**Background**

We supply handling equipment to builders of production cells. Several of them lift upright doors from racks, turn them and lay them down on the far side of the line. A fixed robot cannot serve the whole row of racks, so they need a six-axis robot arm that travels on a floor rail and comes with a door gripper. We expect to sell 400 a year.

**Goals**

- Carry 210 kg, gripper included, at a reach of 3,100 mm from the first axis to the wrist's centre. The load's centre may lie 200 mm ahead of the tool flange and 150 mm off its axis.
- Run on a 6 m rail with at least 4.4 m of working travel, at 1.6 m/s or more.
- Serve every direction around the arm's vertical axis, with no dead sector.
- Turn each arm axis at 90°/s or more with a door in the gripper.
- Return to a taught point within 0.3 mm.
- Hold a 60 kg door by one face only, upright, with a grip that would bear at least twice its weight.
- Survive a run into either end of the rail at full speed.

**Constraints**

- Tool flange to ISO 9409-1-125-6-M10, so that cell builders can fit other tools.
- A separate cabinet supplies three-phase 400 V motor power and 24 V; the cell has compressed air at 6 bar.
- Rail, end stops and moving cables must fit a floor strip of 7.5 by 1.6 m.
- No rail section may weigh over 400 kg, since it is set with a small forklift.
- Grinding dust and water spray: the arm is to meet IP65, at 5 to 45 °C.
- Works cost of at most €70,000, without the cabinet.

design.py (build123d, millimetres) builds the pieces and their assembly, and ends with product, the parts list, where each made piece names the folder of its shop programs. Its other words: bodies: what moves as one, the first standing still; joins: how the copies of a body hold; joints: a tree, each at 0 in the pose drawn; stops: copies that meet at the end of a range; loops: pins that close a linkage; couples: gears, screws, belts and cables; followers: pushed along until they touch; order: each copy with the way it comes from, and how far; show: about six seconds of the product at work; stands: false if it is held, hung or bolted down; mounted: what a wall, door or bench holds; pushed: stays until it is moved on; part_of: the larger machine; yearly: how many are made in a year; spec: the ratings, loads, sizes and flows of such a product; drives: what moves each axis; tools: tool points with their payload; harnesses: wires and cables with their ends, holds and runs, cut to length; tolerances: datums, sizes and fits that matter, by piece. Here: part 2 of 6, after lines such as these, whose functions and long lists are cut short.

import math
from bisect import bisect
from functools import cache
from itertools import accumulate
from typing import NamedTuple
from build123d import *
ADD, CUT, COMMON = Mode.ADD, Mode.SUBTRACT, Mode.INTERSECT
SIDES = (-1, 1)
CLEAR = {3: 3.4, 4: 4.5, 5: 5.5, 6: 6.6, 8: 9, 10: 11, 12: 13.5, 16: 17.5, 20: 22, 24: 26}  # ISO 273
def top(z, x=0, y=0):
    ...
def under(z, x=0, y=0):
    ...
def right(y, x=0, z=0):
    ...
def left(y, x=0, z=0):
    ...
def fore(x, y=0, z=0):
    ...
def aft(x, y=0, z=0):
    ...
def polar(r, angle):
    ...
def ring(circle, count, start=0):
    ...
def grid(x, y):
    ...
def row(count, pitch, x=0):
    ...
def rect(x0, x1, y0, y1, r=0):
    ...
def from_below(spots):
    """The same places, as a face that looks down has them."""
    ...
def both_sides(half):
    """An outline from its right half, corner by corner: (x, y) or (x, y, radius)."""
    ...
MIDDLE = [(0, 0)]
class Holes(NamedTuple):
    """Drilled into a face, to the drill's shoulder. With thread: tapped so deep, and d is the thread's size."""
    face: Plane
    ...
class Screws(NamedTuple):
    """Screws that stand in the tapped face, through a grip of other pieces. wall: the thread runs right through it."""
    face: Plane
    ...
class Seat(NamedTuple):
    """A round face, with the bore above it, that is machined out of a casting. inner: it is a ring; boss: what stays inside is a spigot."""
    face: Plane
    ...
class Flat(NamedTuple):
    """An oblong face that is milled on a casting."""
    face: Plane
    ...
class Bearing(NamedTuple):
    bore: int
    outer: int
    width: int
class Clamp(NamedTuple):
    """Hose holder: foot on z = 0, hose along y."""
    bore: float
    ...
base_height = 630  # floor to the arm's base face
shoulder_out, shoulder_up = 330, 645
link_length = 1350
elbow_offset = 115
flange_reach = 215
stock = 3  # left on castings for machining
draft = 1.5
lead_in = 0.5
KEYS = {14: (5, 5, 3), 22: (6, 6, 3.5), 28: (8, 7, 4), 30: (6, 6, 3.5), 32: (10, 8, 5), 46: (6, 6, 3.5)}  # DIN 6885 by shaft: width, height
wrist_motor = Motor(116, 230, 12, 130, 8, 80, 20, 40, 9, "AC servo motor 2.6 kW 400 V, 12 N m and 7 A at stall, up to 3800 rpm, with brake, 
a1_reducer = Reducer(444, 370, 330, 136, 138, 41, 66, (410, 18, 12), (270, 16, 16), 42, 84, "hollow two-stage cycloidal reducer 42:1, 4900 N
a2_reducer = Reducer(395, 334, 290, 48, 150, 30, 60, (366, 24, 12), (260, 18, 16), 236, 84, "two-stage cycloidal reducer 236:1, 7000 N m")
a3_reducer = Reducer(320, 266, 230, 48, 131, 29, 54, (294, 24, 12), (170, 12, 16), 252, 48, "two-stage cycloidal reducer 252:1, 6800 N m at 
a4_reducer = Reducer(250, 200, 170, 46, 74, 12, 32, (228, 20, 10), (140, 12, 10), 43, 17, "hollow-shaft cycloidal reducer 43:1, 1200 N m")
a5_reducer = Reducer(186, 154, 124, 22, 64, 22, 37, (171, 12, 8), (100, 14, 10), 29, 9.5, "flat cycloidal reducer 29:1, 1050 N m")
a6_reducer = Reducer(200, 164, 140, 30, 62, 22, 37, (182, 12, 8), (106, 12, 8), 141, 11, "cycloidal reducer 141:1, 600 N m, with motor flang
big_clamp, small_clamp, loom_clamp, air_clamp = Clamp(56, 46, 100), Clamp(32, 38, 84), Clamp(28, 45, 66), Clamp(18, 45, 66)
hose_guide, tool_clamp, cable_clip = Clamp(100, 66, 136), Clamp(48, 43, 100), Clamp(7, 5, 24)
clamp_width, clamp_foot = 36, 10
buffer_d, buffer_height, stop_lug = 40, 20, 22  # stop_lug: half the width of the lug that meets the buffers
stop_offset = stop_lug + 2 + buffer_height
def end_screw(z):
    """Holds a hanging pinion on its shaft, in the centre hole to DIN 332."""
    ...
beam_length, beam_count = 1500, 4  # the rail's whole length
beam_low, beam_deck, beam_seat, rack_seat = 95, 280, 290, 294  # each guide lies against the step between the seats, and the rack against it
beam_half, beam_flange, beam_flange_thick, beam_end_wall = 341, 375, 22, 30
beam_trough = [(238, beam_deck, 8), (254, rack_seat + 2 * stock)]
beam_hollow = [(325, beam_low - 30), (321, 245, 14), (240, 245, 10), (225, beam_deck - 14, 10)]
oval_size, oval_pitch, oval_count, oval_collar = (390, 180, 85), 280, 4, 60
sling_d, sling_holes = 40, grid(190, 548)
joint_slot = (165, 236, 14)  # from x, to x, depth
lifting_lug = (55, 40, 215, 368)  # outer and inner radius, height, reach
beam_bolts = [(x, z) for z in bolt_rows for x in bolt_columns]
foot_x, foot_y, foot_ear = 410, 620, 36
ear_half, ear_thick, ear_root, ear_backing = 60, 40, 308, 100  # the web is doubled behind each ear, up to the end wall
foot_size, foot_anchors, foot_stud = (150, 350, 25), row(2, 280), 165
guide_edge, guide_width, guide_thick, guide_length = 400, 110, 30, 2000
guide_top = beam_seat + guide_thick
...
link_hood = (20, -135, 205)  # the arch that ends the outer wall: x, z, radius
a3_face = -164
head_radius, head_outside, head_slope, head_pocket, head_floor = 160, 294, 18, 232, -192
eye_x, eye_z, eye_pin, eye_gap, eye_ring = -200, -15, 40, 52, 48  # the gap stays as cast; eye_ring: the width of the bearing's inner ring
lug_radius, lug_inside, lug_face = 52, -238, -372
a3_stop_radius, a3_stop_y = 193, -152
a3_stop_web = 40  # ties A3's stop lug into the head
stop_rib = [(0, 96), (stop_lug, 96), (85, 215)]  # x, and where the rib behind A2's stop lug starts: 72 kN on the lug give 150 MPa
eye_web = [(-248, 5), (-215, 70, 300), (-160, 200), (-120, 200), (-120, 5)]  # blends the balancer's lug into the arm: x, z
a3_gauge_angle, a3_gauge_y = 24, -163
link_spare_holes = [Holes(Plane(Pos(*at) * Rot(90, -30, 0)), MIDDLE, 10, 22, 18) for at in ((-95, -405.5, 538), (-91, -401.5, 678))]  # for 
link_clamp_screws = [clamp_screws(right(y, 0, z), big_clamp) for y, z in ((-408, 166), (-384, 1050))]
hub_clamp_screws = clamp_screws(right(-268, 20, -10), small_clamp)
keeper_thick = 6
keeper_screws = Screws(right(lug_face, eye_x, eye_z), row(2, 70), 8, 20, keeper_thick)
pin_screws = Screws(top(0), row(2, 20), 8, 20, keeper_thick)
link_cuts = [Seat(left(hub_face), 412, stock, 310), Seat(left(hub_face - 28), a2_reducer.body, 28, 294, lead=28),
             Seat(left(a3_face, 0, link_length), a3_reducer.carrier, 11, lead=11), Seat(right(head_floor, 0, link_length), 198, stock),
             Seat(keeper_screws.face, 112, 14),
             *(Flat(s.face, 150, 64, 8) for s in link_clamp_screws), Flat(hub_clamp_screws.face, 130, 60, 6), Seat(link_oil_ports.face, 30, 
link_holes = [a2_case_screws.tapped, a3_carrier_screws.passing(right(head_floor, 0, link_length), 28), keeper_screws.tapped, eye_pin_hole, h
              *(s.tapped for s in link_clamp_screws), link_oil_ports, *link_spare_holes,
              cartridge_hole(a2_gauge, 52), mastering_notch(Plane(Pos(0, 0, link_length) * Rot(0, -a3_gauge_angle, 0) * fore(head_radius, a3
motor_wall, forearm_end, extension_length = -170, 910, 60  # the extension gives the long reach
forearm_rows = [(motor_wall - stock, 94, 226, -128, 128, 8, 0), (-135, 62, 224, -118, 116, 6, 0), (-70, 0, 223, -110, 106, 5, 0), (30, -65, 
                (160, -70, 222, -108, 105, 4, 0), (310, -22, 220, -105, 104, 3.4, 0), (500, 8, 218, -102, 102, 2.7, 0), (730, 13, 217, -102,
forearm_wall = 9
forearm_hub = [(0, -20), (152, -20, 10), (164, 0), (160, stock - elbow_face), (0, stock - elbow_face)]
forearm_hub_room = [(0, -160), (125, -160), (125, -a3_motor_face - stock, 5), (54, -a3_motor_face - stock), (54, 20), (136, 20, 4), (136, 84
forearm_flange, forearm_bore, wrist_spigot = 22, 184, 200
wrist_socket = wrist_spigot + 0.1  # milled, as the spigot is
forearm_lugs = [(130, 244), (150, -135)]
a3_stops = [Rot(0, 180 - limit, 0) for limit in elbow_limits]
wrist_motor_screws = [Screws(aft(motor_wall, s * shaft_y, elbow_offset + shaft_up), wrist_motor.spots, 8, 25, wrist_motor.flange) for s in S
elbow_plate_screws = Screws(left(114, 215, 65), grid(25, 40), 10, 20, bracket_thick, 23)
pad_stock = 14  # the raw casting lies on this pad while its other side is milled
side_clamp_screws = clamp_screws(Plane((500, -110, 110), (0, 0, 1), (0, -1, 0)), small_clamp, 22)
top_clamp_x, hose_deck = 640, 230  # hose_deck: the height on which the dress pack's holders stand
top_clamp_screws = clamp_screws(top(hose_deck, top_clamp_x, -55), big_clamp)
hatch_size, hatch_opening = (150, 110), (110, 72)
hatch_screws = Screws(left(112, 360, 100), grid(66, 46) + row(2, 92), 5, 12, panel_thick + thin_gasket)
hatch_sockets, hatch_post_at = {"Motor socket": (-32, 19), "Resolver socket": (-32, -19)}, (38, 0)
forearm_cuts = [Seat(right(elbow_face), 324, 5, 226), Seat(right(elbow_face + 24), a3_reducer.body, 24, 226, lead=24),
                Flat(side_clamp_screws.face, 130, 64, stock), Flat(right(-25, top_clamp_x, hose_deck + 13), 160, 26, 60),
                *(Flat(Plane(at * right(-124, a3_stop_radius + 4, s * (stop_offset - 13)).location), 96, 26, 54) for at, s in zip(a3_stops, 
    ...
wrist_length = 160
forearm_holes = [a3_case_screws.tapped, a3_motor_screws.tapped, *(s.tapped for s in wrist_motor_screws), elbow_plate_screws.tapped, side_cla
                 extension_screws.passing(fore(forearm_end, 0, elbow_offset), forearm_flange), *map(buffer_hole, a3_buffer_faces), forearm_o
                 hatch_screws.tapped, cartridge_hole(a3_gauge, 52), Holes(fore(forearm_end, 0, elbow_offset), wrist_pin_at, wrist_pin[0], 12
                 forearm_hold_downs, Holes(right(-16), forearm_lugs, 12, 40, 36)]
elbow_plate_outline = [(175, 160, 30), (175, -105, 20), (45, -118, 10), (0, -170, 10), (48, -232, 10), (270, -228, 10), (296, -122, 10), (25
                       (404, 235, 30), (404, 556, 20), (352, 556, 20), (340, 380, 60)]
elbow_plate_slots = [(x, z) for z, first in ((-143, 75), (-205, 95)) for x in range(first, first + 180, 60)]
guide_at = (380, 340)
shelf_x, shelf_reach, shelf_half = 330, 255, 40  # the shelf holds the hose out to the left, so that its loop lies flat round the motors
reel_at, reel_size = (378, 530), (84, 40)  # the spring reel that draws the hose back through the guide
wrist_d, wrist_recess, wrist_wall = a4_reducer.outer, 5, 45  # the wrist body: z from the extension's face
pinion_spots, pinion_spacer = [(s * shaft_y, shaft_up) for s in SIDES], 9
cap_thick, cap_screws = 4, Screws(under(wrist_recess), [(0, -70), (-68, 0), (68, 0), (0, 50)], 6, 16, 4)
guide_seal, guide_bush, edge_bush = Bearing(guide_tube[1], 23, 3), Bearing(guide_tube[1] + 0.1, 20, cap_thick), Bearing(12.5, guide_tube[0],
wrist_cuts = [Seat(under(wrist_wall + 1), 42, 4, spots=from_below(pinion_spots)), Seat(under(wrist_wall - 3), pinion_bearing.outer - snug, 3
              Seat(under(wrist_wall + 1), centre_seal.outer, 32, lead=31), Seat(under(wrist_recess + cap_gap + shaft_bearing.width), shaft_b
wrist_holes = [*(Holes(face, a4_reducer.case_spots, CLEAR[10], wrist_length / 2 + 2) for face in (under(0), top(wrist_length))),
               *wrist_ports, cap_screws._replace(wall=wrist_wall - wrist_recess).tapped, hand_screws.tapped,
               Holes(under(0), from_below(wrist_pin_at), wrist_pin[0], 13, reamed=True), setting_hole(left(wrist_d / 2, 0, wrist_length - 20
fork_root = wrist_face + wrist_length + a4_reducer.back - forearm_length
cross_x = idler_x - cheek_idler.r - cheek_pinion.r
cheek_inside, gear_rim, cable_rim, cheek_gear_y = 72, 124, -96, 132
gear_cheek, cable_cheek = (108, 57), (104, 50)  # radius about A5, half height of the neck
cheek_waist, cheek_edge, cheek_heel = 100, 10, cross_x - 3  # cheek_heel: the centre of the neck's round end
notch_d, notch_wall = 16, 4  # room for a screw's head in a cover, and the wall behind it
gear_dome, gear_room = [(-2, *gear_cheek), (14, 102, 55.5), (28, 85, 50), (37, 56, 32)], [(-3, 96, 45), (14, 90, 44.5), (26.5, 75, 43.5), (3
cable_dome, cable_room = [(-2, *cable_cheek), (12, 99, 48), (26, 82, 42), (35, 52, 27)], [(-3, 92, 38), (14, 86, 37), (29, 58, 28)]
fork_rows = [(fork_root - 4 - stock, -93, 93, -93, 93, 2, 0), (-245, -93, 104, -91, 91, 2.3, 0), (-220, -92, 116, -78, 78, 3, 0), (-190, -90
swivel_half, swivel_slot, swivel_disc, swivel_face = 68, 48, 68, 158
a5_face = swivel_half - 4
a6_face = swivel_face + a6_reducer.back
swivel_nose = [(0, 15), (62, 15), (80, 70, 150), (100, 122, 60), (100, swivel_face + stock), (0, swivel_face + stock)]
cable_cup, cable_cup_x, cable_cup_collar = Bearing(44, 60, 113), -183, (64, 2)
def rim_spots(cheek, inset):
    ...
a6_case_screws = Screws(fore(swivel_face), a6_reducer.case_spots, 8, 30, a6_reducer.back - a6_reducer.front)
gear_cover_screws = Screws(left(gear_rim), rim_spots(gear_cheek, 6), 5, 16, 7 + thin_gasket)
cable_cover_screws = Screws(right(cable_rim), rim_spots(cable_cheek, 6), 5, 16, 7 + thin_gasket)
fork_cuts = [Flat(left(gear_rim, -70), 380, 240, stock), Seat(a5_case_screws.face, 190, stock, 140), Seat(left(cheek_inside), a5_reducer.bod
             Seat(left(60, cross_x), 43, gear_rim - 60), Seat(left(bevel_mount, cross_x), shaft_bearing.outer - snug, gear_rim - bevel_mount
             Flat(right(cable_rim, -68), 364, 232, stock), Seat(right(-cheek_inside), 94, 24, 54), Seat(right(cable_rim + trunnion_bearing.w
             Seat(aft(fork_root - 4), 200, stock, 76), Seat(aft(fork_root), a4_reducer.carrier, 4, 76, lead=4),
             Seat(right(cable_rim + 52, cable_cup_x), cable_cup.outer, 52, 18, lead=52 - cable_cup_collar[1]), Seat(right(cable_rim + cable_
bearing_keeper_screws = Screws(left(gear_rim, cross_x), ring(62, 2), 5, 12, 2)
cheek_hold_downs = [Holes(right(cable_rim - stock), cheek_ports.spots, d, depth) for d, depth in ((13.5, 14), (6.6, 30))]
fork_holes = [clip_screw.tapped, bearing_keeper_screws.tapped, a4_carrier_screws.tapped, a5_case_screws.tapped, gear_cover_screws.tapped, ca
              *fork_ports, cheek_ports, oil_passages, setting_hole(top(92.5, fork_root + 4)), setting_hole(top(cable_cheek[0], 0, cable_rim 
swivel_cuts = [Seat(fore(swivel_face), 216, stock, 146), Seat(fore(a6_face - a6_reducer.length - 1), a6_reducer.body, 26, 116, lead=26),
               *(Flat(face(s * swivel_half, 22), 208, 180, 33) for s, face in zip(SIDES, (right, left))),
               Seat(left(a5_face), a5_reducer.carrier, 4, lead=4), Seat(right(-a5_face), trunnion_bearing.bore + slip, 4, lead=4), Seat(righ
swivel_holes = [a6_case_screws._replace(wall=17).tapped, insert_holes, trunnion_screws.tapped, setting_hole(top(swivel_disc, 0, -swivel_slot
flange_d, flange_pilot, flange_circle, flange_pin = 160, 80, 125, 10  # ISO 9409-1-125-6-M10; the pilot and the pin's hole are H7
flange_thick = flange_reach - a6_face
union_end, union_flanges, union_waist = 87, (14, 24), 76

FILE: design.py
union_ring, union_ring_z, union_stay = Bearing(union_waist, 96, 24), 26, 118  # the stay keeps the ring from turning
union_inlet, union_outlet = union_ring_z + union_ring.width / 2, union_end - union_flanges[1] / 2
tool_screws = Screws(top(0), ring(flange_circle, 6), 10, 30, union_flanges[0], flange_thick)
frame_plate = (170, 200, 10)
frame_screws = Screws(top(union_end), [polar(flange_circle / 2, a) for a in (30, 150, 210, 330)], 10, 25, frame_plate[2])
tube_side, tube_wall, upright_from, upright_to = 80, 5, -305, 290
cross_height, cross_length, tube_cap = 160, 380, 3
frame_middle = union_end + frame_plate[2] + tube_side / 2
cup_x, cup_d, cup_lip, cup_height, cup_floor, foam_thick = 110, 130, 156, 90, 10, 15
cup_screws = Screws(top(tube_side / 2), ring(90, 6), 5, 16, cup_floor + thin_gasket, tube_wall)  # their holes open into the vacuum at both ends
air_way, vacuum_port = 20, left(cross_height / 2, -155)
strap_heights, strap_legs, strap_reach = (250, -265), both_sides([(44.5, 0)]), 36  # U-bolts hold two plates on the upright's back
hose_clip = Clamp(24, 14, 44)
hose_clip_screw = Screws(top(bracket_thick), hose_clip.spots[1:], 5, 8, 1.5, bracket_thick)
# The hose plate stands on the A6 case and the ejector plate hangs from it, each under four of its screws.
nose_turn, nose_face = -60, swivel_face + a6_case_screws.grip + bracket_thick - flange_reach
nose_screws = Screws(top(swivel_face - flange_reach), [spot for spot in a6_reducer.case_spots if abs(spot[1]) > 50], 8, 40, a6_case_screws.grip + bracket_thick)
hose_plate_top, ejector_plate_low = 305, -275
ejector_size, regulator_size = (60, 120, 44), (56, 56, 44)
air_elbow, ejector_inlet, union_tie = 22, 20, 54  # the size of both units' elbow fittings, where the ejector's stands, and the tie bridge on the union
ejector_screws = Screws(top(nose_face, 0, -200), row(2, 80), 5, 50, ejector_size[2], bracket_thick)
regulator_screws = Screws(top(nose_face, 0, 218), grid(21, 21)[::2], 5, 50, regulator_size[2], bracket_thick)
stay_screw = Screws(under(nose_face, 0, union_stay), MIDDLE, 8, 20, bracket_thick)


# ---------------------------------------------------------------- features; each works on the part that is being built


def outline(corners):
    """A sketch from corners (x, y) or (x, y, radius)."""
    turning = sum(a[0] * b[1] - a[1] * b[0] for a, b in zip(corners, [*corners[1:], corners[0]]))
    with BuildSketch() as sketch:
        Polygon(*[c[:2] for c in (corners if turning > 0 else corners[::-1])], align=None)
        for radius in sorted({c[2] for c in corners if len(c) > 2 and c[2]}):
            wanted = [c[:2] for c in corners if c[2:] == (radius,)]
            fillet([v for v in sketch.vertices() if any(math.dist((v.X, v.Y), c) < 1e-4 for c in wanted)], radius)
    return sketch.sketch


def prism(shape, start, end, plane=Plane.XY, mode=ADD):
    """Extrudes a sketch, or corners, between two heights over a plane."""
    flat = outline(shape) if isinstance(shape, list) else shape
    extrude(plane.offset(start) * flat, end - start, dir=plane.z_dir, mode=mode)


def rounds(d, start, end, plane=Plane.XY, spots=MIDDLE, mode=ADD, bore=0):
    """Cylinders or tubes between two heights over a plane."""
    with BuildSketch() as sketch:
        with Locations(*spots):
            Circle(d / 2)
            if bore:
                Circle(bore / 2, mode=CUT)
    prism(sketch.sketch, start, end, plane, mode)


def turned(profile, plane=Plane.XY, mode=ADD, spots=MIDDLE):
    """Revolves corners (radius, height) about the plane's normal, at each spot."""
    with BuildPart() as one:
        revolve(Plane.XZ * outline(profile), Axis.Z)
    add([plane.location * Pos(*spot) * one.part.solid() for spot in spots], mode=mode)


def lofted(levels, plane=Plane.XY, mode=ADD, ruled=True):
    """Lofts through (height, corners)."""
    loft([plane.offset(height) * outline(corners).face() for height, corners in levels], ruled=ruled, mode=mode)


def boss(x0, x1, y0, y1, corner, start, end, plane, mode=ADD):
    """An oblong pad with draft both ways from the parting, which is the plane."""
    shrunk = {h: abs(h) * math.tan(math.radians(draft)) for h in (start, 0, end)}
    lofted([(h, rect(x0 + s, x1 - s, y0 + s, y1 - s, corner)) for h, s in shrunk.items()], plane, mode)


def sleeve_profile(bore, outside, start, end, edge=lead_in):
    """A plain ring or pin with its edges broken."""
    r, big = bore / 2, outside / 2
    inner = [(r + edge, end), (r, end - edge), (r, start + edge), (r + edge, start)] if bore else [(0, end), (0, start)]
    return [(big - edge, start), (big, start + edge), (big, end - edge), (big - edge, end), *inner]


def drill(*patterns):
    for h in patterns:
        r, full = h.drill / 2, h.thread or (h.depth - 0.5) * h.reamed
        mouth = [(h.d / 2, 0.2), (h.d / 2, -full), (r, -full)] if full else [(r, 0.2)]
        turned([(0, 0.2), *mouth, (r, -h.depth), (0, -h.depth - r / math.tan(math.radians(59)))], h.face, CUT, h.spots)


def machine(*cuts):
    for c in cuts:
        if isinstance(c, Flat):
            prism(rect(-c.length / 2, c.length / 2, -c.width / 2, c.width / 2, c.corner), 0, c.height + 1, c.face, CUT)
        else:
            r, high = c.d / 2, c.height + 1
            wall = [(r, c.lead - lead_in), (r + lead_in, c.lead), (r + lead_in, high)] if c.lead else [(r, high)]
            turned([(c.inner / 2, 0), (r, 0), *wall, (c.inner / 2, high)], c.face, CUT, c.spots)


def flank(module, teeth, backlash, steps=4):
    """One flank of a 20 degree involute tooth from root to tip: (radius, degrees from the tooth's middle)."""
    r, pressure = module * teeth / 2, math.radians(20)
    base, root = r * math.cos(pressure), r - 1.25 * module
    involute = lambda angle: math.tan(angle) - angle
    half = (math.pi * module / 2 - backlash) / (2 * r) + involute(pressure)
    first = max(base, root)
    radii = [first + (r + module - first) * k / (steps - 1) for k in range(steps)]
    return [(root, math.degrees(half))] * (root < base) + [(q, math.degrees(half - involute(math.acos(base / q)))) for q in radii]


@cache
def gear_sketch(gear):
    """A tooth stands on +x."""
    side, step = flank(gear.module, gear.teeth, gear.backlash, 3), 360 / gear.teeth
    (root, half), m = side[0], gear.module
    if gear.teeth < 26 and m > 2:  # the root radius of small coarse pinions
        side[:1] = [(root + up * m, half + math.degrees(out * m / root)) for up, out in ((0, 0.38), (0.17, 0.13), (0.45, 0.02))]
    with BuildLine() as tooth:
        for s in SIDES:
            points = [polar(r, s * a) for r, a in side]
            ThreePointArc(*points[-3:])
            if len(points) > 3:
                Line(*points[-4:-2])
            if len(points) > 4:
                ThreePointArc(*points[:3])
        ThreePointArc(*(polar(gear.tip, s * side[-1][1]) for s in (-1, 0, 1)))
        Line(polar(*side[0]), polar(side[0][0], step - side[0][1]))
    with BuildSketch() as sketch:
        make_face([edge.rotate(Axis.Z, k * step) for k in range(gear.teeth) for edge in tooth.edges()])
    return sketch.sketch


def keyway_top(shaft):
    return shaft / 2 - KEYS[shaft][2] + KEYS[shaft][1] + 0.3


def keyed_bore(shaft, start, end, press=0):
    rounds(shaft - press, start, end, mode=CUT)
    prism(rect(0, keyway_top(shaft), -KEYS[shaft][0] / 2, KEYS[shaft][0] / 2), start, end, mode=CUT)


def key(shaft, middle, length, mode=ADD):
    """A parallel key on the +x side of a shaft along z, or its seat."""
    width, height, depth = KEYS[shaft]
    with BuildSketch() as sketch:
        SlotOverall(length, width, rotation=90)
    prism(sketch.sketch, 0, height, fore(shaft / 2 - depth, 0, middle), mode)


def hexagon(flats, start, end, plane=Plane.XY, mode=ADD):
    with BuildSketch() as sketch:
        RegularPolygon(flats / 2, 6, major_radius=False)
    prism(sketch.sketch, start, end, plane, mode)


def plate_sketch(corners, *holes):
    """A blank with holes (diameter, spots)."""
    with BuildSketch() as sketch:
        add(outline(corners))
        for d, spots in holes:
            with Locations(*spots):
                Circle(d / 2, mode=CUT)
    return sketch.sketch


def bend(plane, start, end, thick):
    """A quarter bend in the plane's first quadrant, with an inner radius of 1.5 thicknesses."""
    with BuildSketch() as sketch:
        Circle(2.5 * thick)
        Circle(1.5 * thick, mode=CUT)
        Rectangle(3 * thick, 3 * thick, align=Align.MIN, mode=COMMON)
    prism(sketch.sketch, start, end, plane)


def section(x, y0, y1, z0, z1, n, mid, slope, side):
    """The outline across X at x: y0 to y1 wide at height mid, z0 to z1 high. n: 2 an ellipse, 3 full, 6 nearly square; (above, below) if they differ. Both halves lean in from mid by slope, the draft."""
    y, half, edges = (y0 + y1) / 2, (y1 - y0) / 2, []
    for high, power in zip((z1 - mid, z0 - mid), n if isinstance(n, tuple) else (n, n)):
        if abs(high) < 1e-6:
            edges.append(Edge.make_line((x, y1, mid), (x, y0, mid)))
            continue
        lean = min(slope * abs(high), 0.6 * half)
        turns = [k * math.pi / 400 for k in range(401)]
        rise = [abs(math.sin(t)) ** (2 / power) if 0 < k < 400 else 0 for k, t in enumerate(turns)]
        fine = [Vector(x, y + (half - lean * r) * math.copysign(abs(math.cos(t)) ** (2 / power), math.cos(t)), mid + high * r) for t, r in zip(turns, rise)]
        run = [0, *accumulate((b - a).length for a, b in zip(fine, fine[1:]))]
        spots = [(bisect(run, s := run[-1] * k / 12) - 1, s) for k in range(1, 12)]
        points = [fine[0], *(fine[i] + (fine[i + 1] - fine[i]) * ((s - run[i]) / (run[i + 1] - run[i])) for i, s in spots), fine[-1]]
        ways = [Vector(0, -lean, way * high).normalized() * (run[-1] / 12) for way in (1, -1)]
        edges.append(Edge.make_spline(points, ways, parameters=list(range(13)), scale=False))
    return Wire([edges[side < 0], Edge.make_line((x, y0, mid), (x, y1, mid))] if side else edges)


def rounded(s, depth, how):
    """Rows that close the end s over depth: a "dome", a barrel about "y" or "z" (which narrows at its tip, for draft), or "flat" with an edge of that radius."""
    x, y0, y1, z0, z1, n, mid = s
    y, out = (y0 + y1) / 2, []
    for f in (0.12, 0.2, 0.3, 0.4, 0.5, 0.6, 0.7, 0.8, 0.87, 0.93, 0.97, 0.99, 1):
        fy, fz = {"dome": (f, f), "y": (1, f), "z": (f, 1 - (1 - f) ** 4 * 1.3), "flat": (1, 1)}[how]
        edge = abs(depth) * (1 - f) * (how == "flat")
        out.append((x + depth * (1 - math.sqrt(1 - f * f)), y + (y0 - y) * fy + edge, y + (y1 - y) * fy - edge, mid + (z0 - mid) * fz + edge, mid + (z1 - mid) * fz - edge, n, mid))
    return out


def even(rows):
    """Rows at even steps, on curves that pass through the given ones and never overshoot them: a loft through uneven sections bulges."""
    flat = [(*r[:5], *(r[5] if isinstance(r[5], tuple) else (r[5], r[5])), r[6]) for r in rows]
    steps = [math.hypot(b[0] - a[0], max(abs(v - u) for u, v in zip(a[1:5], b[1:5]))) for a, b in zip(flat, flat[1:])]
    rates = [[(v - u) / h for u, v in zip(a, b)] for a, b, h in zip(flat, flat[1:], steps)]
    slopes = [rates[0], *([2 * p * q / (p + q) if p * q > 0 else 0 for p, q in zip(a, b)] for a, b in zip(rates, rates[1:])), rates[-1]]
    out, count = [], min(max(round(sum(steps) / 15), 20), 40)
    for i in range(count):
        s, k = i * sum(steps) / (count - 1), 0
        while k < len(steps) - 1 and s > steps[k]:
            s, k = s - steps[k], k + 1
        t, h = s / steps[k], steps[k]
        r = [(1 + 2 * t) * (1 - t) ** 2 * a + t * (1 - t) ** 2 * h * p + t * t * (3 - 2 * t) * b + t * t * (t - 1) * h * q for a, b, p, q in zip(flat[k], flat[k + 1], slopes[k], slopes[k + 1])]
        out.append((*r[:5], (r[5], r[6]), r[7]))
    return out


def laid(rows, wall, start, end, past):
    rows = [(*r[:5], r[5] if len(r) > 5 else 2.5, r[6] if len(r) > 6 else (r[3] + r[4]) / 2) for r in rows]
    if wall:
        slope = lambda k, i: (rows[min(k + 1, len(rows) - 1)][i] - rows[max(k - 1, 0)][i]) / (rows[min(k + 1, len(rows) - 1)][0] - rows[max(k - 1, 0)][0])
        rows = [(r[0], *(r[i] + wall * math.hypot(1, slope(k, i)) * (1 if i % 2 else -1) for i in range(1, 5)), *r[5:]) for k, r in enumerate(rows)]
    for way, how in ((1, start), (-1, end)):
        first, rest = (rows[0], rows[1:]) if way > 0 else (rows[-1], rows[-2::-1])
        first = (first[0] + way * (wall if how else -past * bool(wall)), *first[1:])
        rows = ((rounded(first, way * max(how[0] - wall, 1), how[1]) if how else [first]) + rest)[::way]
    return even(rows)


def body(rows, wall=0.0, start=None, end=None, side=0, past=1.0, draft=1.5, at=Plane.XY):
    """A smooth solid along X through rows (x, y0, y1, z0, z1, n, mid); n and mid may be left off; mid = z0 (a flat bottom) is for solid bodies with square or dome ends only.
    start, end: (depth, "dome", "y", "z" or "flat") closes that end inside the first or last x, round or with an edge radius, and the next row lies further in than depth; None cuts it square and leaves it open.
    With wall: the room inside, which runs past an open end. side: 1 or -1 gives only what lies above or below mid; a room then reaches 1 past it, so that a half shell is the one less the other. at: where X, Y and Z lie."""
    rows = [(*r[:6], r[6] - side * bool(wall)) for r in laid(rows, wall, start, end, past)]
    near = [(rows[max(k - 1, 0)], rows[min(k + 1, len(rows) - 1)]) for k in range(len(rows))]
    steep = [min(math.hypot(1, max(abs(b[1] - a[1]), abs(b[2] - a[2])) / (b[0] - a[0])), 4) for a, b in near]
    return Solid.make_loft([at * section(*r, math.tan(math.radians(draft)) * s, side) for r, s in zip(rows, steep)])


# ---------------------------------------------------------------- castings: the outer form, the rooms that cores leave, then the machining


@cache
def beam_form():
    half = beam_length / 2 + stock
    with BuildPart() as form:
        flange_top = beam_low + beam_flange_thick
        prism(both_sides([(beam_flange, beam_low), (beam_flange - 1, flange_top, 5), (beam_half, flange_top, 10), (beam_half - 5, rack_seat + stock)]), -half, half, Plane.XZ)
        prism(both_sides(beam_trough), -half, half, Plane.XZ, CUT)
        for s, y in grid(1, foot_y):
            boss(*sorted((s * ear_root, s * (foot_x + foot_ear))), y - ear_half, y + ear_half, 25, 0, ear_thick, top(beam_low))
        outer, inner, height, reach = lifting_lug
        with BuildSketch(Plane.YZ) as lugs:
            with Locations(*[(s * foot_y, height) for s in SIDES]):
                Circle(outer)
                Circle(inner, mode=CUT)
                Rectangle(2 * outer, outer, align=(Align.CENTER, Align.MIN), mode=CUT)
        extrude(amount=reach, both=True)
    return form.part


@cache
def beam_rooms():
    half, (wide, long, corner) = beam_length / 2 - beam_end_wall, oval_size
    with BuildPart() as rooms:
        prism(both_sides(beam_hollow), -half, half, Plane.XZ)
        for sx, sy in grid(1, 1):
            prism(rect(sx * ear_root, sx * beam_half, sy * (foot_y - ear_backing), sy * beam_length / 2, 10), 0, beam_deck, mode=CUT)
        with BuildSketch(top(beam_deck)):
            with Locations(*row(oval_count, oval_pitch)):
                RectangleRounded(wide + 24, long + 24, corner + 12)
        extrude(amount=-oval_collar, mode=CUT)
        with BuildSketch(top(beam_deck + 25)):
            with Locations(*row(oval_count, oval_pitch)):
                RectangleRounded(wide, long, corner)
            with Locations(*sling_holes):
                Circle(sling_d / 2)
        extrude(amount=-oval_collar - 30)
        near, far, deep = joint_slot
        with BuildSketch(top(beam_low)):
            with Locations(*grid((near + far) / 2, beam_length / 2)):
                RectangleRounded(far - near, 2 * deep, 6)
        extrude(amount=beam_seat - beam_low)
    return rooms.part


@cache
def make_beam():
    with BuildPart() as beam:
        add(beam_form())
        add(beam_rooms(), mode=CUT)
        Box(1000, beam_length, 1000, mode=COMMON)
        machine(*beam_cuts)
        drill(*beam_holes)
    return beam.part


def in_corners(levels, mode=ADD):
    """Lofts through plans, mirrored into all four corners."""
    for sx, sy in grid(1, 1):
        lofted([(z, [(sx * x, sy * y, r) for x, y, r in corners]) for z, corners in levels], mode=mode)


@cache
def carriage_form():
    plan = top(carriage_parting) * outline(deck_plan)
    with BuildPart() as form:
        extrude(plan, base_height + stock - carriage_parting, taper=draft)
        fillet(form.edges().group_by(Axis.Z)[-1], deck_edge)
        extrude(plan, girder_low - carriage_parting)
        for s in SIDES:
            prism(rect(-600, 600, s * girder_end, s * 600), 0, deck_low, mode=CUT)
        in_corners(leg_levels)
        lofted([(-y, outside) for y, outside, _ in hood_levels], Plane.XZ)
        prism(gauge_ear_outline, -gauge_ear, 0, e1_gauge)
    return form.part


@cache
def carriage_rooms():
    reach, shelf = carriage_side + 30, side_roller_seat + leg_wall
    inside_rim = offset(outline(deck_plan), -deck_rim, mode=Mode.PRIVATE)
    between_legs = inside_rim & outline(oblong(2 * deck_span, 2 * reach, 0))
    with BuildPart() as rooms:
        lofted([(-y, room) for y, _, room in hood_levels], Plane.XZ)
        prism(rect(-reach, reach, carriage_end - hood_wall, reach), 0, base_height, mode=CUT)
        prism(inside_rim, deck_low - 1, base_height - deck_plate)
        prism(between_legs, carriage_parting, deck_low)
        prism(oblong(2 * (carriage_side - deck_plate), 2 * girder_end - 60, 20), 180, deck_low)
        prism(carriage_bay, -hood_levels[0][0] - 1, reach, Plane.XZ)
        prism(carriage_arch, -reach, 0, Plane.XZ)
        prism(carriage_side_arch, -reach, reach, Plane.YZ)
        prism(oblong(2 * (leg_inside + 45), 2 * girder_end + 46, 25), 180, deck_low - 25)
        prism(rect(-95, 95, -65, 65, 20), -60, stock, drive_plate_screws.face, CUT)
        rounds(66, 588, base_height, spots=base_bolts.spots + base_pins, mode=CUT)
        rounds(carriage_well, drive_pad, base_height + 30)
        in_corners(leg_trough)
        for s in SIDES:
            prism(rect(-reach, reach, s * carriage_end, s * reach), 180, 480)
        prism(gauge_ear_outline, -gauge_ear, 0, e1_gauge, CUT)
        for sx, sy in grid(1, 1):
            side, end = Plane((0, 0, 0), (0, sx, 0), (sx, 0, 0)), Plane((0, 0, 0), (-sy, 0, 0), (0, sy, 0))
            along = lambda corners, way=sx * sy: [(way * u, *rest) for u, *rest in corners]
            prism(along(leg_relief, -sx * sy), wiper_face, reach, end)
            prism(along(oblong(nut_channel[0], 2 * (nut_channel[1] - 180), 28, roller_y, 180)), leg_inside + leg_wall + stock, reach, side)
            prism(along(rect(side_roller_y - 42, side_roller_y + 42, 180, side_roller_seat)), leg_inside - 1, reach, side)
            prism(along(oblong(*nut_window, 8, side_roller_y, shelf + nut_window[1] / 2)), leg_inside - leg_wall, reach, side)
            prism(along(thigh_pocket), leg_inside + deck_plate, reach, side)
        prism(oblong(2 * reach, 2 * reach, 0), -100, 180, mode=CUT)
    return rooms.part


@cache
def make_carriage():
    with BuildPart() as carriage:
        add(carriage_form())
        add(carriage_rooms(), mode=CUT)
        machine(*carriage_cuts)
        drill(*carriage_holes)
    return carriage.part


@cache
def base_form():
    with BuildPart() as form:
        turned([(0, -stock), (foot_radius, -stock), (foot_radius - 2, foot_thick + 2, 6), (0, foot_thick + 2)])
        boss(-500, 500, -foot_flats / 2, foot_flats / 2, 0, 0, 50, top(-stock), COMMON)
        lofted([(z, rect(-x, x, -y, y, corner)) for z, x, y, corner in base_levels], ruled=False)
        (toe, low), _, (heel, high) = base_rib
        lofted([(low, rect(toe, heel + 20, -22, 22, 10)), (high, rect(heel - 12, heel + 18, -14, 14, 10))])
        boss(120, box_step, 10 - box_half, box_half - 10, 14, 0, a1_face, top(-stock))
        boss(box_front - 8, box_step + 30, 4 - box_half, box_half - 4, 14, 0, box_top + 2 * stock, top(-stock))
        boss(box_step - 8, box_rear + 14, -box_half - 2, box_half + 2, 5, 0, box_top + 2 * stock, top(-stock))
        for at, s in zip(a1_stops, SIDES):
            for corners, z in ((a1_lug, a1_lug_top), (a1_lug_web, drag_seat - 1)):
                extrude(at * Pos(0, 0, z) * outline([(x, s * y, r) for x, y, r in corners]), z - foot_thick, dir=(0, 0, -1), taper=-draft)
    return form.part


@cache
def base_rooms():
    near, far, low, high, corner = fork_slot
    with BuildPart() as rooms:
        lofted([(z, rect(-x, x, -y, y, corner)) for z, x, y, corner in base_hollow])
        turned(base_bore)
        rounds(590, -40, 10)
        prism(rect(foot_radius - 30, box_rear + 10, -box_half - 10, box_half + 10), -stock, 6)
        prism(rect(-box_half + 16, box_half - 16, box_floor, box_top - 26, 14), box_step + 4, box_rear - 24, Plane.YZ)
        prism(rect(-passage_half, passage_half, box_floor, passage_top, 6), 100, box_step, Plane.YZ)
        prism(rect(-box_opening, box_opening, box_floor, box_top - 22, 12), box_front + 20, box_rear + 10, Plane.YZ)
        prism(rect(-box_half - 10, box_half + 10, -stock, box_top + 10), box_rear, box_rear + 40, Plane.YZ)
        prism(rect(-76, 76, -114, 114, 16), -40, 30, lid_screws.face)
        for s in SIDES:
            prism(rect(s * near, s * far, low, high, corner), -235, 235, Plane.YZ)
    return rooms.part


@cache
def make_base():
    with BuildPart() as base:
        add(base_form())
        add(base_rooms(), mode=CUT)
        machine(*base_cuts)
        drill(*base_holes)
    return base.part


@cache
def column_form():
    with BuildPart() as form:
        boss(*tail_barrel, -tail_left, stock - pivot_face, Plane.XZ)
        fillet([edge for k in (0, -1) for edge in form.edges().group_by(Axis.Y)[k]], tail_edge)
        add(body(column_rows, at=Plane.XZ))
        turned(column_ring)
        turned(column_drum, right(0, shoulder_out, shoulder_up))
        turned([(0, -pivot_floor), (pivot_d / 2 - 2 * stock, -pivot_floor), (pivot_d / 2 - stock, stock), (0, stock)], right(pivot_face, pivot_x, pivot_z), CUT)
        lofted([(-y, rect(x0, x1, z0, z1, 14)) for y, x0, x1, z0, z1 in a1_motor_pad], Plane.XZ)
        x, y, z = hose_arm_screws.face.origin
        boss(x - 64, x + 64, z - 28, z + 28, 14, 0, stock - y, Plane.XZ)
        for at, s in zip(a2_stops, SIDES):
            ear = lambda less: [(s * (stop_offset - 5 + less), 140), (s * (125 - less), 110), (s * (78 - less), 266 - less, 14), (s * (stop_offset - 5 + less), 266 - less, 4)]
            lofted([(-14, ear(2)), (0, ear(0)), (92, ear(3))], Plane(at * Plane.XZ.location))
    return form.part


@cache
def column_rooms():
    with BuildPart() as rooms:
        turned(column_gear_room)
        for at in PolarLocations(ring_radius, a1_reducer.case_bolts[1]).local_locations:
            turned([(0, flute_foot), (flute_d / 2, flute_foot), (flute_d / 2, flute_height, 10), (0, flute_height)], Plane(at).offset(ring_face))
        rounds(76, 340, deck + 20, spots=[a1_motor_at])
        prism(column_bay, deck + stock, 720)
        for corners, to_left, to_right in column_hollows:
            prism(corners, -to_left, to_right, Plane.XZ)
        turned([(0, -95), (150, -95), (148, -a2_motor_face - stock, 2), (54, -a2_motor_face - stock), (54, stock - a2_face),
                (a2_reducer.carrier / 2 - stock, stock - a2_face), (a2_reducer.carrier / 2 - stock, 125), (0, 125)], right(0, shoulder_out, shoulder_up))
    return rooms.part

@cache
def make_column():
    with BuildPart() as column:
        add(column_form())
        add(column_rooms(), mode=CUT)
        machine(*column_cuts)
        drill(*column_holes)
    return column.part


link_plane = Plane((0, 0, 0), (0, 0, 1), (1, 0, 0))  # the link arm's parting: along the arm, and out to the right


@cache
def link_form():
    with BuildPart() as head:
        rounds(2 * head_radius, -a3_face - 11, 400, right(0, 0, link_length))
        split(bisect_by=Plane(Pos(0, -head_outside, link_length) * Rot(90 - head_slope, 0, 0)), keep=Keep.BOTTOM)
        fillet(head.edges().filter_by(GeomType.ELLIPSE), 28)
    with BuildPart() as form:
        turned(link_hub, Plane.XZ)
        add(body(link_rows, at=link_plane))
        add(head.part)
        turned([(0, -lug_inside), (lug_radius, -lug_inside, 8), (lug_radius, stock - lug_face), (0, stock - lug_face)], right(0, eye_x, eye_z))
        boss(a2_stop_radius - 26, a2_stop_radius + 26, -a2_stop_y - 22, 240, 10, -stop_lug, stop_lug, link_plane)
        lofted([(x, rect(a2_stop_radius - 24 + abs(x) / 40, a2_stop_radius + 4 - abs(x) / 40, y, 245)) for x, y in sorted(both_sides(stop_rib))], link_plane)
        boss(176, a2_stop_radius - 18, 7 - hub_face, 232, 5, -50, 50, link_plane)  # a saddle leads the blow into the hub
        prism(eye_web, 324, 366, Plane.XZ)
        lug = link_length - a3_stop_radius
        boss(lug - 22, lug + 22, -a3_stop_y - 20, 240, 10, -stop_lug, stop_lug, link_plane)
        boss(lug + 5, lug + 5 + a3_stop_web, -a3_face - 9, 235, 4, 1 - stop_lug, stop_lug - 1, link_plane)
        for screws, depth in ((link_clamp_screws[0], 30), (link_clamp_screws[1], 40), (hub_clamp_screws, 20)):
            x, y, z = screws.face.origin
            reach = screws.spots[1][0] + 14
            boss(z - 24, z + 24, -y - depth, 4 - y, 5, x - reach, x + reach, link_plane)
    return form.part


@cache
def link_rooms():
    x, z, radius = link_hood
    with BuildPart() as rooms:
        add(body(link_rows, link_wall, at=link_plane))
        prism(rect(-300, 300, link_length - 75, link_length + 10), 0, 500, Plane.XZ, CUT)
        rounds(2 * lug_radius + 50, 0, 500, right(0, eye_x, eye_z), mode=CUT)
        prism([(66, 0), (66, 58, 50), (-4, 128), (-70, 128), (-70, 0)], 0, 500, right(0, eye_x, eye_z), CUT)  # the wall behind the rod eye's slot
        for hole in link_spare_holes:
            rounds(28, -30, 0, hole.face, mode=CUT)
        with BuildSketch(Plane.XZ):
            with Locations((x, z)):
                Circle(radius)
            with Locations((x, -70)):
                Rectangle(2 * radius, 2 * radius, align=(Align.CENTER, Align.MIN), mode=COMMON)
            with Locations((eye_x, eye_z)):
                Circle(lug_radius + 4, mode=CUT)
        extrude(amount=420)
        rounds(408, 0, 268, Plane.XZ, mode=CUT)
        rounds(26, -24, 0, link_clamp_screws[0].face, big_clamp.spots, CUT)
        rounds(2 * head_radius - 30, 0, 8 - head_floor, right(0, 0, link_length), mode=CUT)
        turned([(0, stock - head_floor), (head_pocket / 2, stock - head_floor, 12), (head_pocket / 2 + 3, 365), (0, 365)], right(0, 0, link_length))
        turned(link_hub_room, Plane.XZ)
        rounds(a3_reducer.carrier - 2 * stock, stock, 40, left(a3_face, 0, link_length))
        prism([(48, -70), (48, 50, 40), (-10, 110), (-70, 110), (-70, -70)], -eye_gap / 2, eye_gap / 2, right(balancer_y, eye_x, eye_z))
    return rooms.part


@cache
def make_link_arm():
    with BuildPart() as link:
        add(link_form())
        add(link_rooms(), mode=CUT)
        machine(*link_cuts)
        drill(*link_holes)
    return link.part


@cache
def forearm_form():
    with BuildPart() as form:
        add(body(forearm_rows, at=Plane.XZ))
        turned(forearm_hub, Plane.XZ)
        rounds(wrist_d, -forearm_flange, 4 + stock, fore(forearm_end, 0, elbow_offset))
        for x, z in forearm_lugs:
            boss(x - 32, x + 28, z - (50 if z > 0 else 22), z + (22 if z > 0 else 80), 12, -16, 16, Plane.XZ)
        x, y, z = elbow_plate_screws.face.origin
        boss(x - 44, x + 44, z - 58, z + 58, 14, -y - pad_stock, 0, Plane.XZ)
        (x, y, z), (long, high) = hatch_screws.face.origin, (size / 2 + 5 for size in hatch_size)
        boss(x - long, x + long, z - high, z + high, 12, -y - stock, 0, Plane.XZ)
        x, y, z = side_clamp_screws.face.origin
        boss(x - 24, x + 24, z - 58, z + 58, 12, 0, stock - y, Plane.XZ)
        x, y, z = top_clamp_screws.face.origin
        boss(x - 66, x + 66, z - 80, z + 4, 6, -10, 24 - y, Plane.XZ)
        # The block that carries both buffers of A3
        corner = lambda k, r, less: tuple((a3_stops[k] * Pos(r, 0, SIDES[k] * (stop_offset - 7 + less))).position)[::2]
        block = lambda less: [corner(1, 163 + less, less), corner(1, 224 - less, less), (*polar(240 - less, a3_gauge_angle), 60),
                              corner(0, 224 - less, less), corner(0, 163 + less, less), polar(176 + less, a3_gauge_angle)]
        lofted([(0, block(0)), (24 - a3_stop_y, block(5))], Plane.XZ)
    return form.part


@cache
def forearm_rooms():
    with BuildPart() as rooms:
        add(body(forearm_rows, forearm_wall, at=Plane.XZ))
        prism(rect(-200, 200, 0, 300), -20, 20, fore(motor_wall), CUT)
        rounds(286, -150, 150, Plane.XZ, mode=CUT)
        rounds(324, 78, 150, Plane.XZ, mode=CUT)
        rounds(forearm_bore, -40, 45, fore(forearm_end, 0, elbow_offset))
        for screws in wrist_motor_screws:
            rounds(wrist_motor.pilot - 2 * stock, -24, 40, screws.face)
        turned(forearm_hub_room, Plane.XZ)
        prism(oblong(*hatch_opening, 12), -40, 20, hatch_screws.face)
    return rooms.part


@cache
def make_forearm():
    with BuildPart() as forearm:
        add(forearm_form())
        add(forearm_rooms(), mode=CUT)
        machine(*forearm_cuts)
        drill(*forearm_holes)
    return forearm.part


wrist_profile = [(0, wrist_recess), (wrist_socket / 2, wrist_recess), (wrist_socket / 2, lead_in), (wrist_socket / 2 + lead_in, 0), (wrist_d / 2 - 1, 0), (wrist_d / 2, 1),
                 (wrist_d / 2, wrist_length - 1), (wrist_d / 2 - 1, wrist_length), (a4_reducer.body / 2 + lead_in, wrist_length), (a4_reducer.body / 2, wrist_length - lead_in),
                 (a4_reducer.body / 2, wrist_wall), (0, wrist_wall)]


@cache
def make_wrist_body():
    with BuildPart() as wrist:
        turned(wrist_profile)
        machine(*wrist_cuts)
        drill(*wrist_holes)
    return wrist.part


def cheek_sketch(radius, neck, less=0):
    """A cheek of the fork: round about A5, with a neck back to the cross shaft."""
    with BuildSketch() as sketch:
        Circle(radius - less)
        with Locations((cheek_heel / 2, 0)):
            SlotCenterToCenter(-cheek_heel, 2 * (neck - less))
        fillet([v for v in sketch.vertices() if cross_x + 1 < v.X < -1 and abs(v.Y) > 1], cheek_waist + less)
    return sketch.sketch


@cache
def fork_form():
    with BuildPart() as form:
        for cheek, rim, side in ((gear_cheek, gear_rim, left), (cable_cheek, -cable_rim, right)):
            prism(cheek_sketch(*cheek), cheek_inside, rim + stock, side(0))
        fillet([edge for edges in form.edges().group_by(Axis.Y)[2:4] for edge in edges], cheek_edge)
        add(body(fork_rows))
        rounds(104, -80, 84, left(0, cross_x))
    return form.part


@cache
def fork_rooms():
    with BuildPart() as rooms:
        rounds(88, fork_root - 35, cross_x - 10, Plane.YZ)
        turned([(0, -48), (42, -48, 4), (42, 60, 6), (0, 60)], left(0, cross_x))
        rounds(cable_cup.outer - 2 * stock, -125, 0, left(0, cable_cup_x))
        seat = a5_face + a5_reducer.front + stock
        turned([(0, -125), (44, -125), (44, 0), (74, 0), (74, seat), (96, seat), (96, gear_rim + 30), (0, gear_rim + 30)], left(0))
    return rooms.part


@cache
def make_fork():
    with BuildPart() as fork:
        add(fork_form())
        add(fork_rooms(), mode=CUT)
        machine(*fork_cuts)
        drill(*cheek_hold_downs, *fork_holes)
    return fork.part


def cover_form(levels, ruled=False):
    """A cheek's cover as cast, its rim down, or the room in it."""
    with BuildPart() as cover:
        loft([top(z) * cheek_sketch(*cheek).face() for z, *cheek in levels], ruled=ruled)
    return cover.part


def cover_notches(dome, screws):
    floor = screws.grip - thin_gasket
    return Seat(top(floor), notch_d, dome[-1][0] - floor, spots=rim_spots(dome[0][1:], 3))


def cover_room(dome, room, screws):
    with BuildPart() as inside:
        add(cover_form(room, True))
        rounds(notch_d + 2 * notch_wall, room[0][0], dome[-1][0], spots=cover_notches(dome, screws).spots, mode=CUT)
    return inside.part


def cheek_cover(dome, room, screws):
    with BuildPart() as cover:
        add(cover_form(dome))
        add(cover_room(dome, room, screws), mode=CUT)
        split(bisect_by=Plane.XY)
        machine(cover_notches(dome, screws))
        drill(screws.passing(under(0), dome[-1][0]))
    return cover.part


def cheek_gasket(cheek, screws):
    with BuildPart() as gasket:
        prism(cheek_sketch(*cheek), 0, thin_gasket)
        prism(cheek_sketch(*cheek, 12), 0, thin_gasket, mode=CUT)
        rounds(CLEAR[screws.d], 0, thin_gasket, spots=screws.spots, mode=CUT)
    return gasket.part


@cache
def make_gear_gasket():
    return cheek_gasket(gear_cheek, gear_cover_screws)


@cache
def make_cable_gasket():
    return cheek_gasket(cable_cheek, cable_cover_screws)


@cache
def make_gear_cover():
    return cheek_cover(gear_dome, gear_room, gear_cover_screws)


@cache
def make_cable_cover():
    return cheek_cover(cable_dome, cable_room, cable_cover_screws)


@cache
def swivel_form():
    with BuildPart() as form:
        turned(swivel_nose, Plane.YZ)
        with BuildSketch(Plane.XZ):
            Circle(swivel_disc)
            Polygon((0, -swivel_disc), (122, 6 - swivel_disc), (122, swivel_disc - 6), (0, swivel_disc), align=None)
        extrude(amount=swivel_half + stock, both=True)
    return form.part


@cache
def swivel_rooms():
    floor = a6_face - a6_reducer.length - 3.5
    with BuildPart() as rooms:
        prism([(-95, -100), (62, -100), (62, -50, 6), (112, -50), (112, 50), (62, 50, 6), (62, 100), (-95, 100)], -swivel_slot, swivel_slot, Plane.XZ)
        turned([(0, 106), (60, 106), (60, floor), (a6_reducer.body / 2 - stock, floor), (a6_reducer.body / 2 - stock, 190), (0, 190)], Plane.YZ)
    return rooms.part


@cache
def make_swivel_housing():
    with BuildPart() as swivel:
        add(swivel_form())
        add(swivel_rooms(), mode=CUT)
        machine(*swivel_cuts)
        drill(*swivel_holes)
    return swivel.part


# ---------------------------------------------------------------- plates and brackets: each is a sketch for the laser, and holes for the drill


class Plate(NamedTuple):
    """A flat piece on z = 0. With a flange (from y, to y, height), it is bent up along x = 0."""
    corners: list
    thick: float
    cut: list = []  # (diameter, spots)
    windows: list = []  # corners
    drilled: list = []
    flange: tuple = ()
    flange_cut: list = []  # (diameter, spots as y and z)


def face_of(plate):
    with BuildSketch() as sketch:
        add(plate_sketch(plate.corners, *plate.cut))
        for window in plate.windows:
            add(outline(window), mode=CUT)
    return sketch.sketch


def flange_of(plate):
    y0, y1, height = plate.flange
    return plate_sketch([(y0, 2.5 * plate.thick), (y1, 2.5 * plate.thick), (y1, height, 10), (y0, height, 10)], *plate.flange_cut)


def plate_part(plate):
    t = plate.thick
    with BuildPart() as part:
        prism(face_of(plate), 0, t)
        if plate.flange:
            bend(Plane((0, 0, 2.5 * t), (0, 0, -1), (0, 1, 0)), *plate.flange[:2], t)
            prism(flange_of(plate), -2.5 * t, -1.5 * t, Plane.YZ)
        drill(*plate.drilled)
    return part.part


def oblong(length, width, corner, x=0, y=0):
    return rect(x - length / 2, x + length / 2, y - width / 2, y + width / 2, corner)


def shifted(spots, x, y):
    return [(u + x, v + y) for u, v in spots]


def plate_clamp_screws(face, clamp):
    return Screws(face, clamp.spots, 8, clamp_foot + bracket_thick, clamp_foot, bracket_thick)


bend_reach = 2.5 * bracket_thick  # from a bracket's bolting face to where it is flat
wiper_spots = carriage_wiper_screws[0].spots[2:]
drive_plate_spots = shifted(drive_plate_screws.spots, 0, drive_plate_screws.face.origin.Y - pinion_y)
chain_screws = Screws(top(bracket_thick, tray_x - carriage_side - bend_reach, chain_finish[0] - 62), chain_end_screws, 6, 12, 5, bracket_thick)
chain_anchors, chain_anchor_grip = shifted(chain_end_screws, 0, chain_start[0] - 62), tray_thick + chain_screws.grip  # through the tray into the floor
tray_chain_holes = shifted(chain_anchors, 0, tray_length - tray_shift)
hose_arm_root = bend_reach - hose_arm_screws.face.origin.Y
hose_arm_clamp_screws = [plate_clamp_screws(top(bracket_thick, -y - hose_arm_root, x), clamp) for (x, y), clamp in zip(hose_arm_clamps, (small_clamp, big_clamp))]
guard_screws = Screws(top(bracket_thick, 40, -20), row(2, 50), 8, 20, guard_thick, bracket_thick)
guide_screws = plate_clamp_screws(Plane((*guide_at, bracket_thick), (0, 1, 0), (0, 0, 1)), hose_guide)
shelf_low, shelf_bolts = hose_deck - bracket_thick, shifted(grid(22, 14), 0, 52)
shelf_screws = Screws(under(0, shelf_x, shelf_low), from_below(shelf_bolts), 8, 18, bracket_thick, bracket_thick)
shelf_clamp_screws = plate_clamp_screws(top(bracket_thick, shelf_reach), big_clamp)
reel_screw = Screws(top(bracket_thick, *reel_at), MIDDLE, 8, 40, 32, bracket_thick)
hose_plate_middle = hose_plate_top - bend_reach
tool_clamp_screws = plate_clamp_screws(aft(-bend_reach, 0, 52), tool_clamp)
standoff_spots = shifted(board_holes, *board_at)

foot_plate = Plate(oblong(*foot_size[:2], 12), foot_size[2], [], drilled=[Holes(top(foot_size[2]), MIDDLE, 24, 38, 32), Holes(top(foot_size[2]), foot_anchors, CLEAR[16], 32)])
end_plate = Plate(end_plate_outline, end_plate_thick, drilled=[Holes(top(end_plate_thick), beam_bolts, CLEAR[20], end_plate_thick + 1),
                                                               Holes(top(end_plate_thick), both_sides([end_buffer_at]), 16, end_plate_thick + 9, end_plate_thick + 5)])
drive_plate = Plate(rect(-100, 100, -82, 275, 15), drive_plate_thick, windows=[oblong(24, 18, 8.5, *spot) for spot in drive_plate_spots],  # the slots set the backlash
                    drilled=[gearbox_screws.passing(top(drive_plate_thick), drive_plate_thick)])
wiper_holder = Plate([(362, 323, 2), (403, 323, 2), (403, 288, 2), (430, 288, 3), (430, 362, 3), (362, 362, 3)], wiper_plate, [(CLEAR[6], wiper_spots)])
wiper = Plate([(358, guide_top), (guide_edge, guide_top), (guide_edge, 288), (430, 288), (430, 362), (358, 362)], wiper_felt, [(CLEAR[6], wiper_spots)])
chain_bracket = Plate(chain_bracket_outline, bracket_thick, windows=[oblong(150, 12, 5, 146, y) for y in (28, 62)], drilled=[chain_screws.tapped],
                      flange=(-190, 190, 92), flange_cut=[(CLEAR[10], shifted(chain_bracket_screws.spots, 0, chain_bracket_screws.face.origin.Z - bracket_top + bracket_thick))])
hose_arm = Plate([(0, -78), (70, -78, 20), (150, -48, 40), (304, -48, 10), (304, 8, 10), (150, 8, 40), (70, 38, 20), (0, 38)], bracket_thick,
                 drilled=[s.tapped for s in (*hose_arm_clamp_screws, guard_screws)],
                 flange=(-78, 38, 84), flange_cut=[(CLEAR[10], shifted(hose_arm_screws.spots, hose_arm_screws.face.origin.X, hose_arm_screws.face.origin.Z - hose_arm_top + bracket_thick))])
hose_guard = Plate([(56, 22, 8), (24, 22, 8), (24, -262, 198), (-290, -262, 8), (-290, -294, 8), (56, -294, 230)], guard_thick,
                   drilled=[guard_screws.passing(top(guard_thick, 40, -20), guard_thick)])
elbow_plate = Plate(elbow_plate_outline, bracket_thick, [(CLEAR[10], shifted(elbow_plate_screws.spots, *tuple(elbow_plate_screws.face.origin)[::2]))],
                    [oblong(36, 20, 9, *at) for at in elbow_plate_slots], [s.tapped for s in (guide_screws, shelf_screws, reel_screw)])
hose_shelf = Plate([(y, x, *r) for x, y, *r in both_sides([(shelf_half, 0), (shelf_half, 60, 60), (24, shelf_reach + 66, 10)])], bracket_thick,
                   drilled=[shelf_clamp_screws.tapped], flange=(-shelf_half, shelf_half, 82), flange_cut=[(CLEAR[8], shelf_bolts)])
nose_foot = [(84, 48, 6), (84, 85, 20), (36, 135, 30)]  # across and along the plate, from A6
nose_holes = Holes(top(bracket_thick), [spot for spot in nose_screws.spots if spot[1] > 0], CLEAR[8], bracket_thick + 1)
hose_plate_face = Plane((hose_plate_middle, 0, 0), (0, -1, 0), (0, 0, -1))  # its front, about A6
hose_plate = Plate([(hose_plate_middle - y, x, *r) for x, y, *r in both_sides([*nose_foot, (36, hose_plate_middle - 62, 30), (66, hose_plate_middle - 26, 15), (66, hose_plate_middle)])],
                   bracket_thick, [(a6_reducer.body + 1, [(hose_plate_middle, 0)])],
                   drilled=[nose_holes._replace(face=hose_plate_face, spots=[*nose_holes.spots, (0, union_stay)]), tool_clamp_screws.tapped,
                            regulator_screws._replace(face=hose_plate_face, spots=shifted(regulator_screws.spots, 0, regulator_screws.face.origin.Y)).tapped], flange=(-66, 66, 76))
ejector_plate = Plate([(x, -y, r) for x, y, r in both_sides([*nose_foot, (36, -ejector_plate_low, 10)])], bracket_thick, [(a6_reducer.body + 1, MIDDLE)],
                      drilled=[nose_holes._replace(spots=from_below(nose_holes.spots)), ejector_screws._replace(face=top(bracket_thick, 0, ejector_screws.face.origin.Y)).tapped])
strap_plate = Plate(oblong(116, 32, 8), bracket_thick, [(CLEAR[8], strap_legs)], drilled=[hose_clip_screw._replace(spots=MIDDLE + hose_clip_screw.spots).tapped])
connector_panel = Plate(oblong(*panel_size, 6), panel_thick,
                        [(CLEAR[6], panel_screws.spots), (20.4, [data_socket_at, rail_socket_at, air_union_at, signal_socket_at]), (CLEAR[8], [earth_stud_at])],
                        [oblong(36, 88, 3, *power_socket_at)], [power_socket_screws.tapped, Holes(under(0), from_below(standoff_spots), 3, 7, 5.5)])
panel_gasket = Plate(oblong(*panel_size, 6), gasket_thick, [(CLEAR[6], panel_screws.spots)], [oblong(2 * box_opening, 2 * box_opening, 12)])
box_lid = Plate(oblong(*lid_size, 10), panel_thick, [(CLEAR[6], lid_screws.spots)])
lid_gasket = Plate(oblong(*lid_size, 10), gasket_thick, [(CLEAR[6], lid_screws.spots)], [oblong(152, 228, 16)])
eye_keeper = Plate(oblong(46, 98, 22), keeper_thick, [(CLEAR[8], keeper_screws.spots + pin_screws.spots)])
hatch_cover = Plate(oblong(*hatch_size, 10), panel_thick, [(CLEAR[5], hatch_screws.spots), (20.4, list(hatch_sockets.values())), (CLEAR[10], [hatch_post_at])])
hatch_gasket = Plate(oblong(*hatch_size, 10), thin_gasket, [(CLEAR[5], hatch_screws.spots)], [oblong(*hatch_opening, 12)])
bearing_keeper = Plate(oblong(78, 54, 26), bearing_keeper_screws.grip, [(43, MIDDLE), (CLEAR[5], bearing_keeper_screws.spots)])
shaft_washer = Plate(oblong(42, 42, 20), end_screw(0).grip, [(CLEAR[10], MIDDLE)])
bearing_cap = Plate([(*polar(97, 22.5 + 45 * k), 60) for k in range(8)], cap_thick, [(40, pinion_spots), (guide_bush.outer, MIDDLE), (CLEAR[6], from_below(cap_screws.spots))])
loom_z = box_floor + loom_clamp.height
cable_seal = Plate(both_sides([(passage_half + cable_seal_squeeze, z, 8) for z in (box_floor - cable_seal_squeeze, passage_top + cable_seal_squeeze)]), cable_seal_thick,
                   [(clamp.bore, [(s * loom_y, loom_z)]) for s, clamp in zip(SIDES, (loom_clamp, air_clamp))])
foam_ring = (cup_lip, cup_d - 14)  # at 0.7 bar of vacuum the four pull 2,950 N, and bear 1,750 N in shear: three times a door of 60 kg


@cache
def make_foot_plate():
    return plate_part(foot_plate)


@cache
def make_cable_seal():
    return plate_part(cable_seal)


@cache
def make_end_plate():
    return plate_part(end_plate)


@cache
def make_drive_plate():
    return plate_part(drive_plate)


@cache
def make_wiper_holder():
    return plate_part(wiper_holder)


@cache
def make_wiper():
    return plate_part(wiper)


@cache
def make_chain_bracket():
    return plate_part(chain_bracket)


@cache
def make_hose_arm():
    return plate_part(hose_arm)


@cache
def make_hose_guard():
    return plate_part(hose_guard)


@cache
def make_elbow_plate():
    return plate_part(elbow_plate)


@cache
def make_hose_shelf():
    return plate_part(hose_shelf)


@cache
def make_hose_plate():
    return plate_part(hose_plate)


@cache
def make_ejector_plate():
    return plate_part(ejector_plate)


@cache
def make_strap_plate():
    return plate_part(strap_plate)


@cache
def make_connector_panel():
    return plate_part(connector_panel)


@cache
def make_panel_gasket():
    return plate_part(panel_gasket)


@cache
def make_box_lid():
    return plate_part(box_lid)


@cache
def make_lid_gasket():
    return plate_part(lid_gasket)


@cache
def make_eye_keeper():
    return plate_part(eye_keeper)


@cache
def make_hatch_cover():
    return plate_part(hatch_cover)


@cache
def make_hatch_gasket():
    return plate_part(hatch_gasket)


def drag_ring_sketch():
    with BuildSketch() as sketch:
        Circle(drag_outside / 2)
        add(outline([(0, -drag_tab), (drag_reach, -drag_tab, 3), (drag_reach, drag_tab, 3), (0, drag_tab)]))
        fillet([v for v in sketch.vertices() if 0 < v.X < drag_outside / 2 - 1], 2)
        Circle(drag_bore / 2 + 0.3, mode=CUT)
    return sketch.sketch


@cache
def make_drag_ring():
    with BuildPart() as drag:
        prism(drag_ring_sketch(), 0, drag_thick)
    return drag.part


@cache
def make_shaft_washer():
    return plate_part(shaft_washer)


@cache
def make_bearing_keeper():
    return plate_part(bearing_keeper)


@cache
def make_bearing_cap():
    return plate_part(bearing_cap)


@cache
def make_foam_ring():
    with BuildPart() as foam:
        rounds(foam_ring[0], 0, foam_thick, bore=foam_ring[1])
    return foam.part


@cache
def make_cup_gasket():
    with BuildPart() as gasket:
        rounds(cup_d - 2, 0, thin_gasket, bore=70)
        rounds(CLEAR[cup_screws.d], 0, thin_gasket, spots=cup_screws.spots, mode=CUT)
    return gasket.part


@cache
def make_chain_tray():
    t, half = tray_thick, tray_width / 2
    side = [(half, t, t), (half, tray_height, 2 * t), (half + tray_lip, tray_height), (half + tray_lip, tray_height - t), (half + t, tray_height - t, t), (half + t, 0, 2 * t)]
    with BuildPart() as tray:
        prism(both_sides(side), -tray_length / 2, tray_length / 2, Plane.XZ)
        rounds(CLEAR[8], 0, t, spots=tray_anchors, mode=CUT)
        rounds(CLEAR[6], 0, t, spots=tray_chain_holes, mode=CUT)
    return tray.part


# ---------------------------------------------------------------- bars and tubes


@cache
def make_guide_bar():
    with BuildPart() as bar:
        Box(guide_width, guide_length, guide_thick, align=(Align.CENTER, Align.CENTER, Align.MIN))
        drill(guide_holes)
    return bar.part
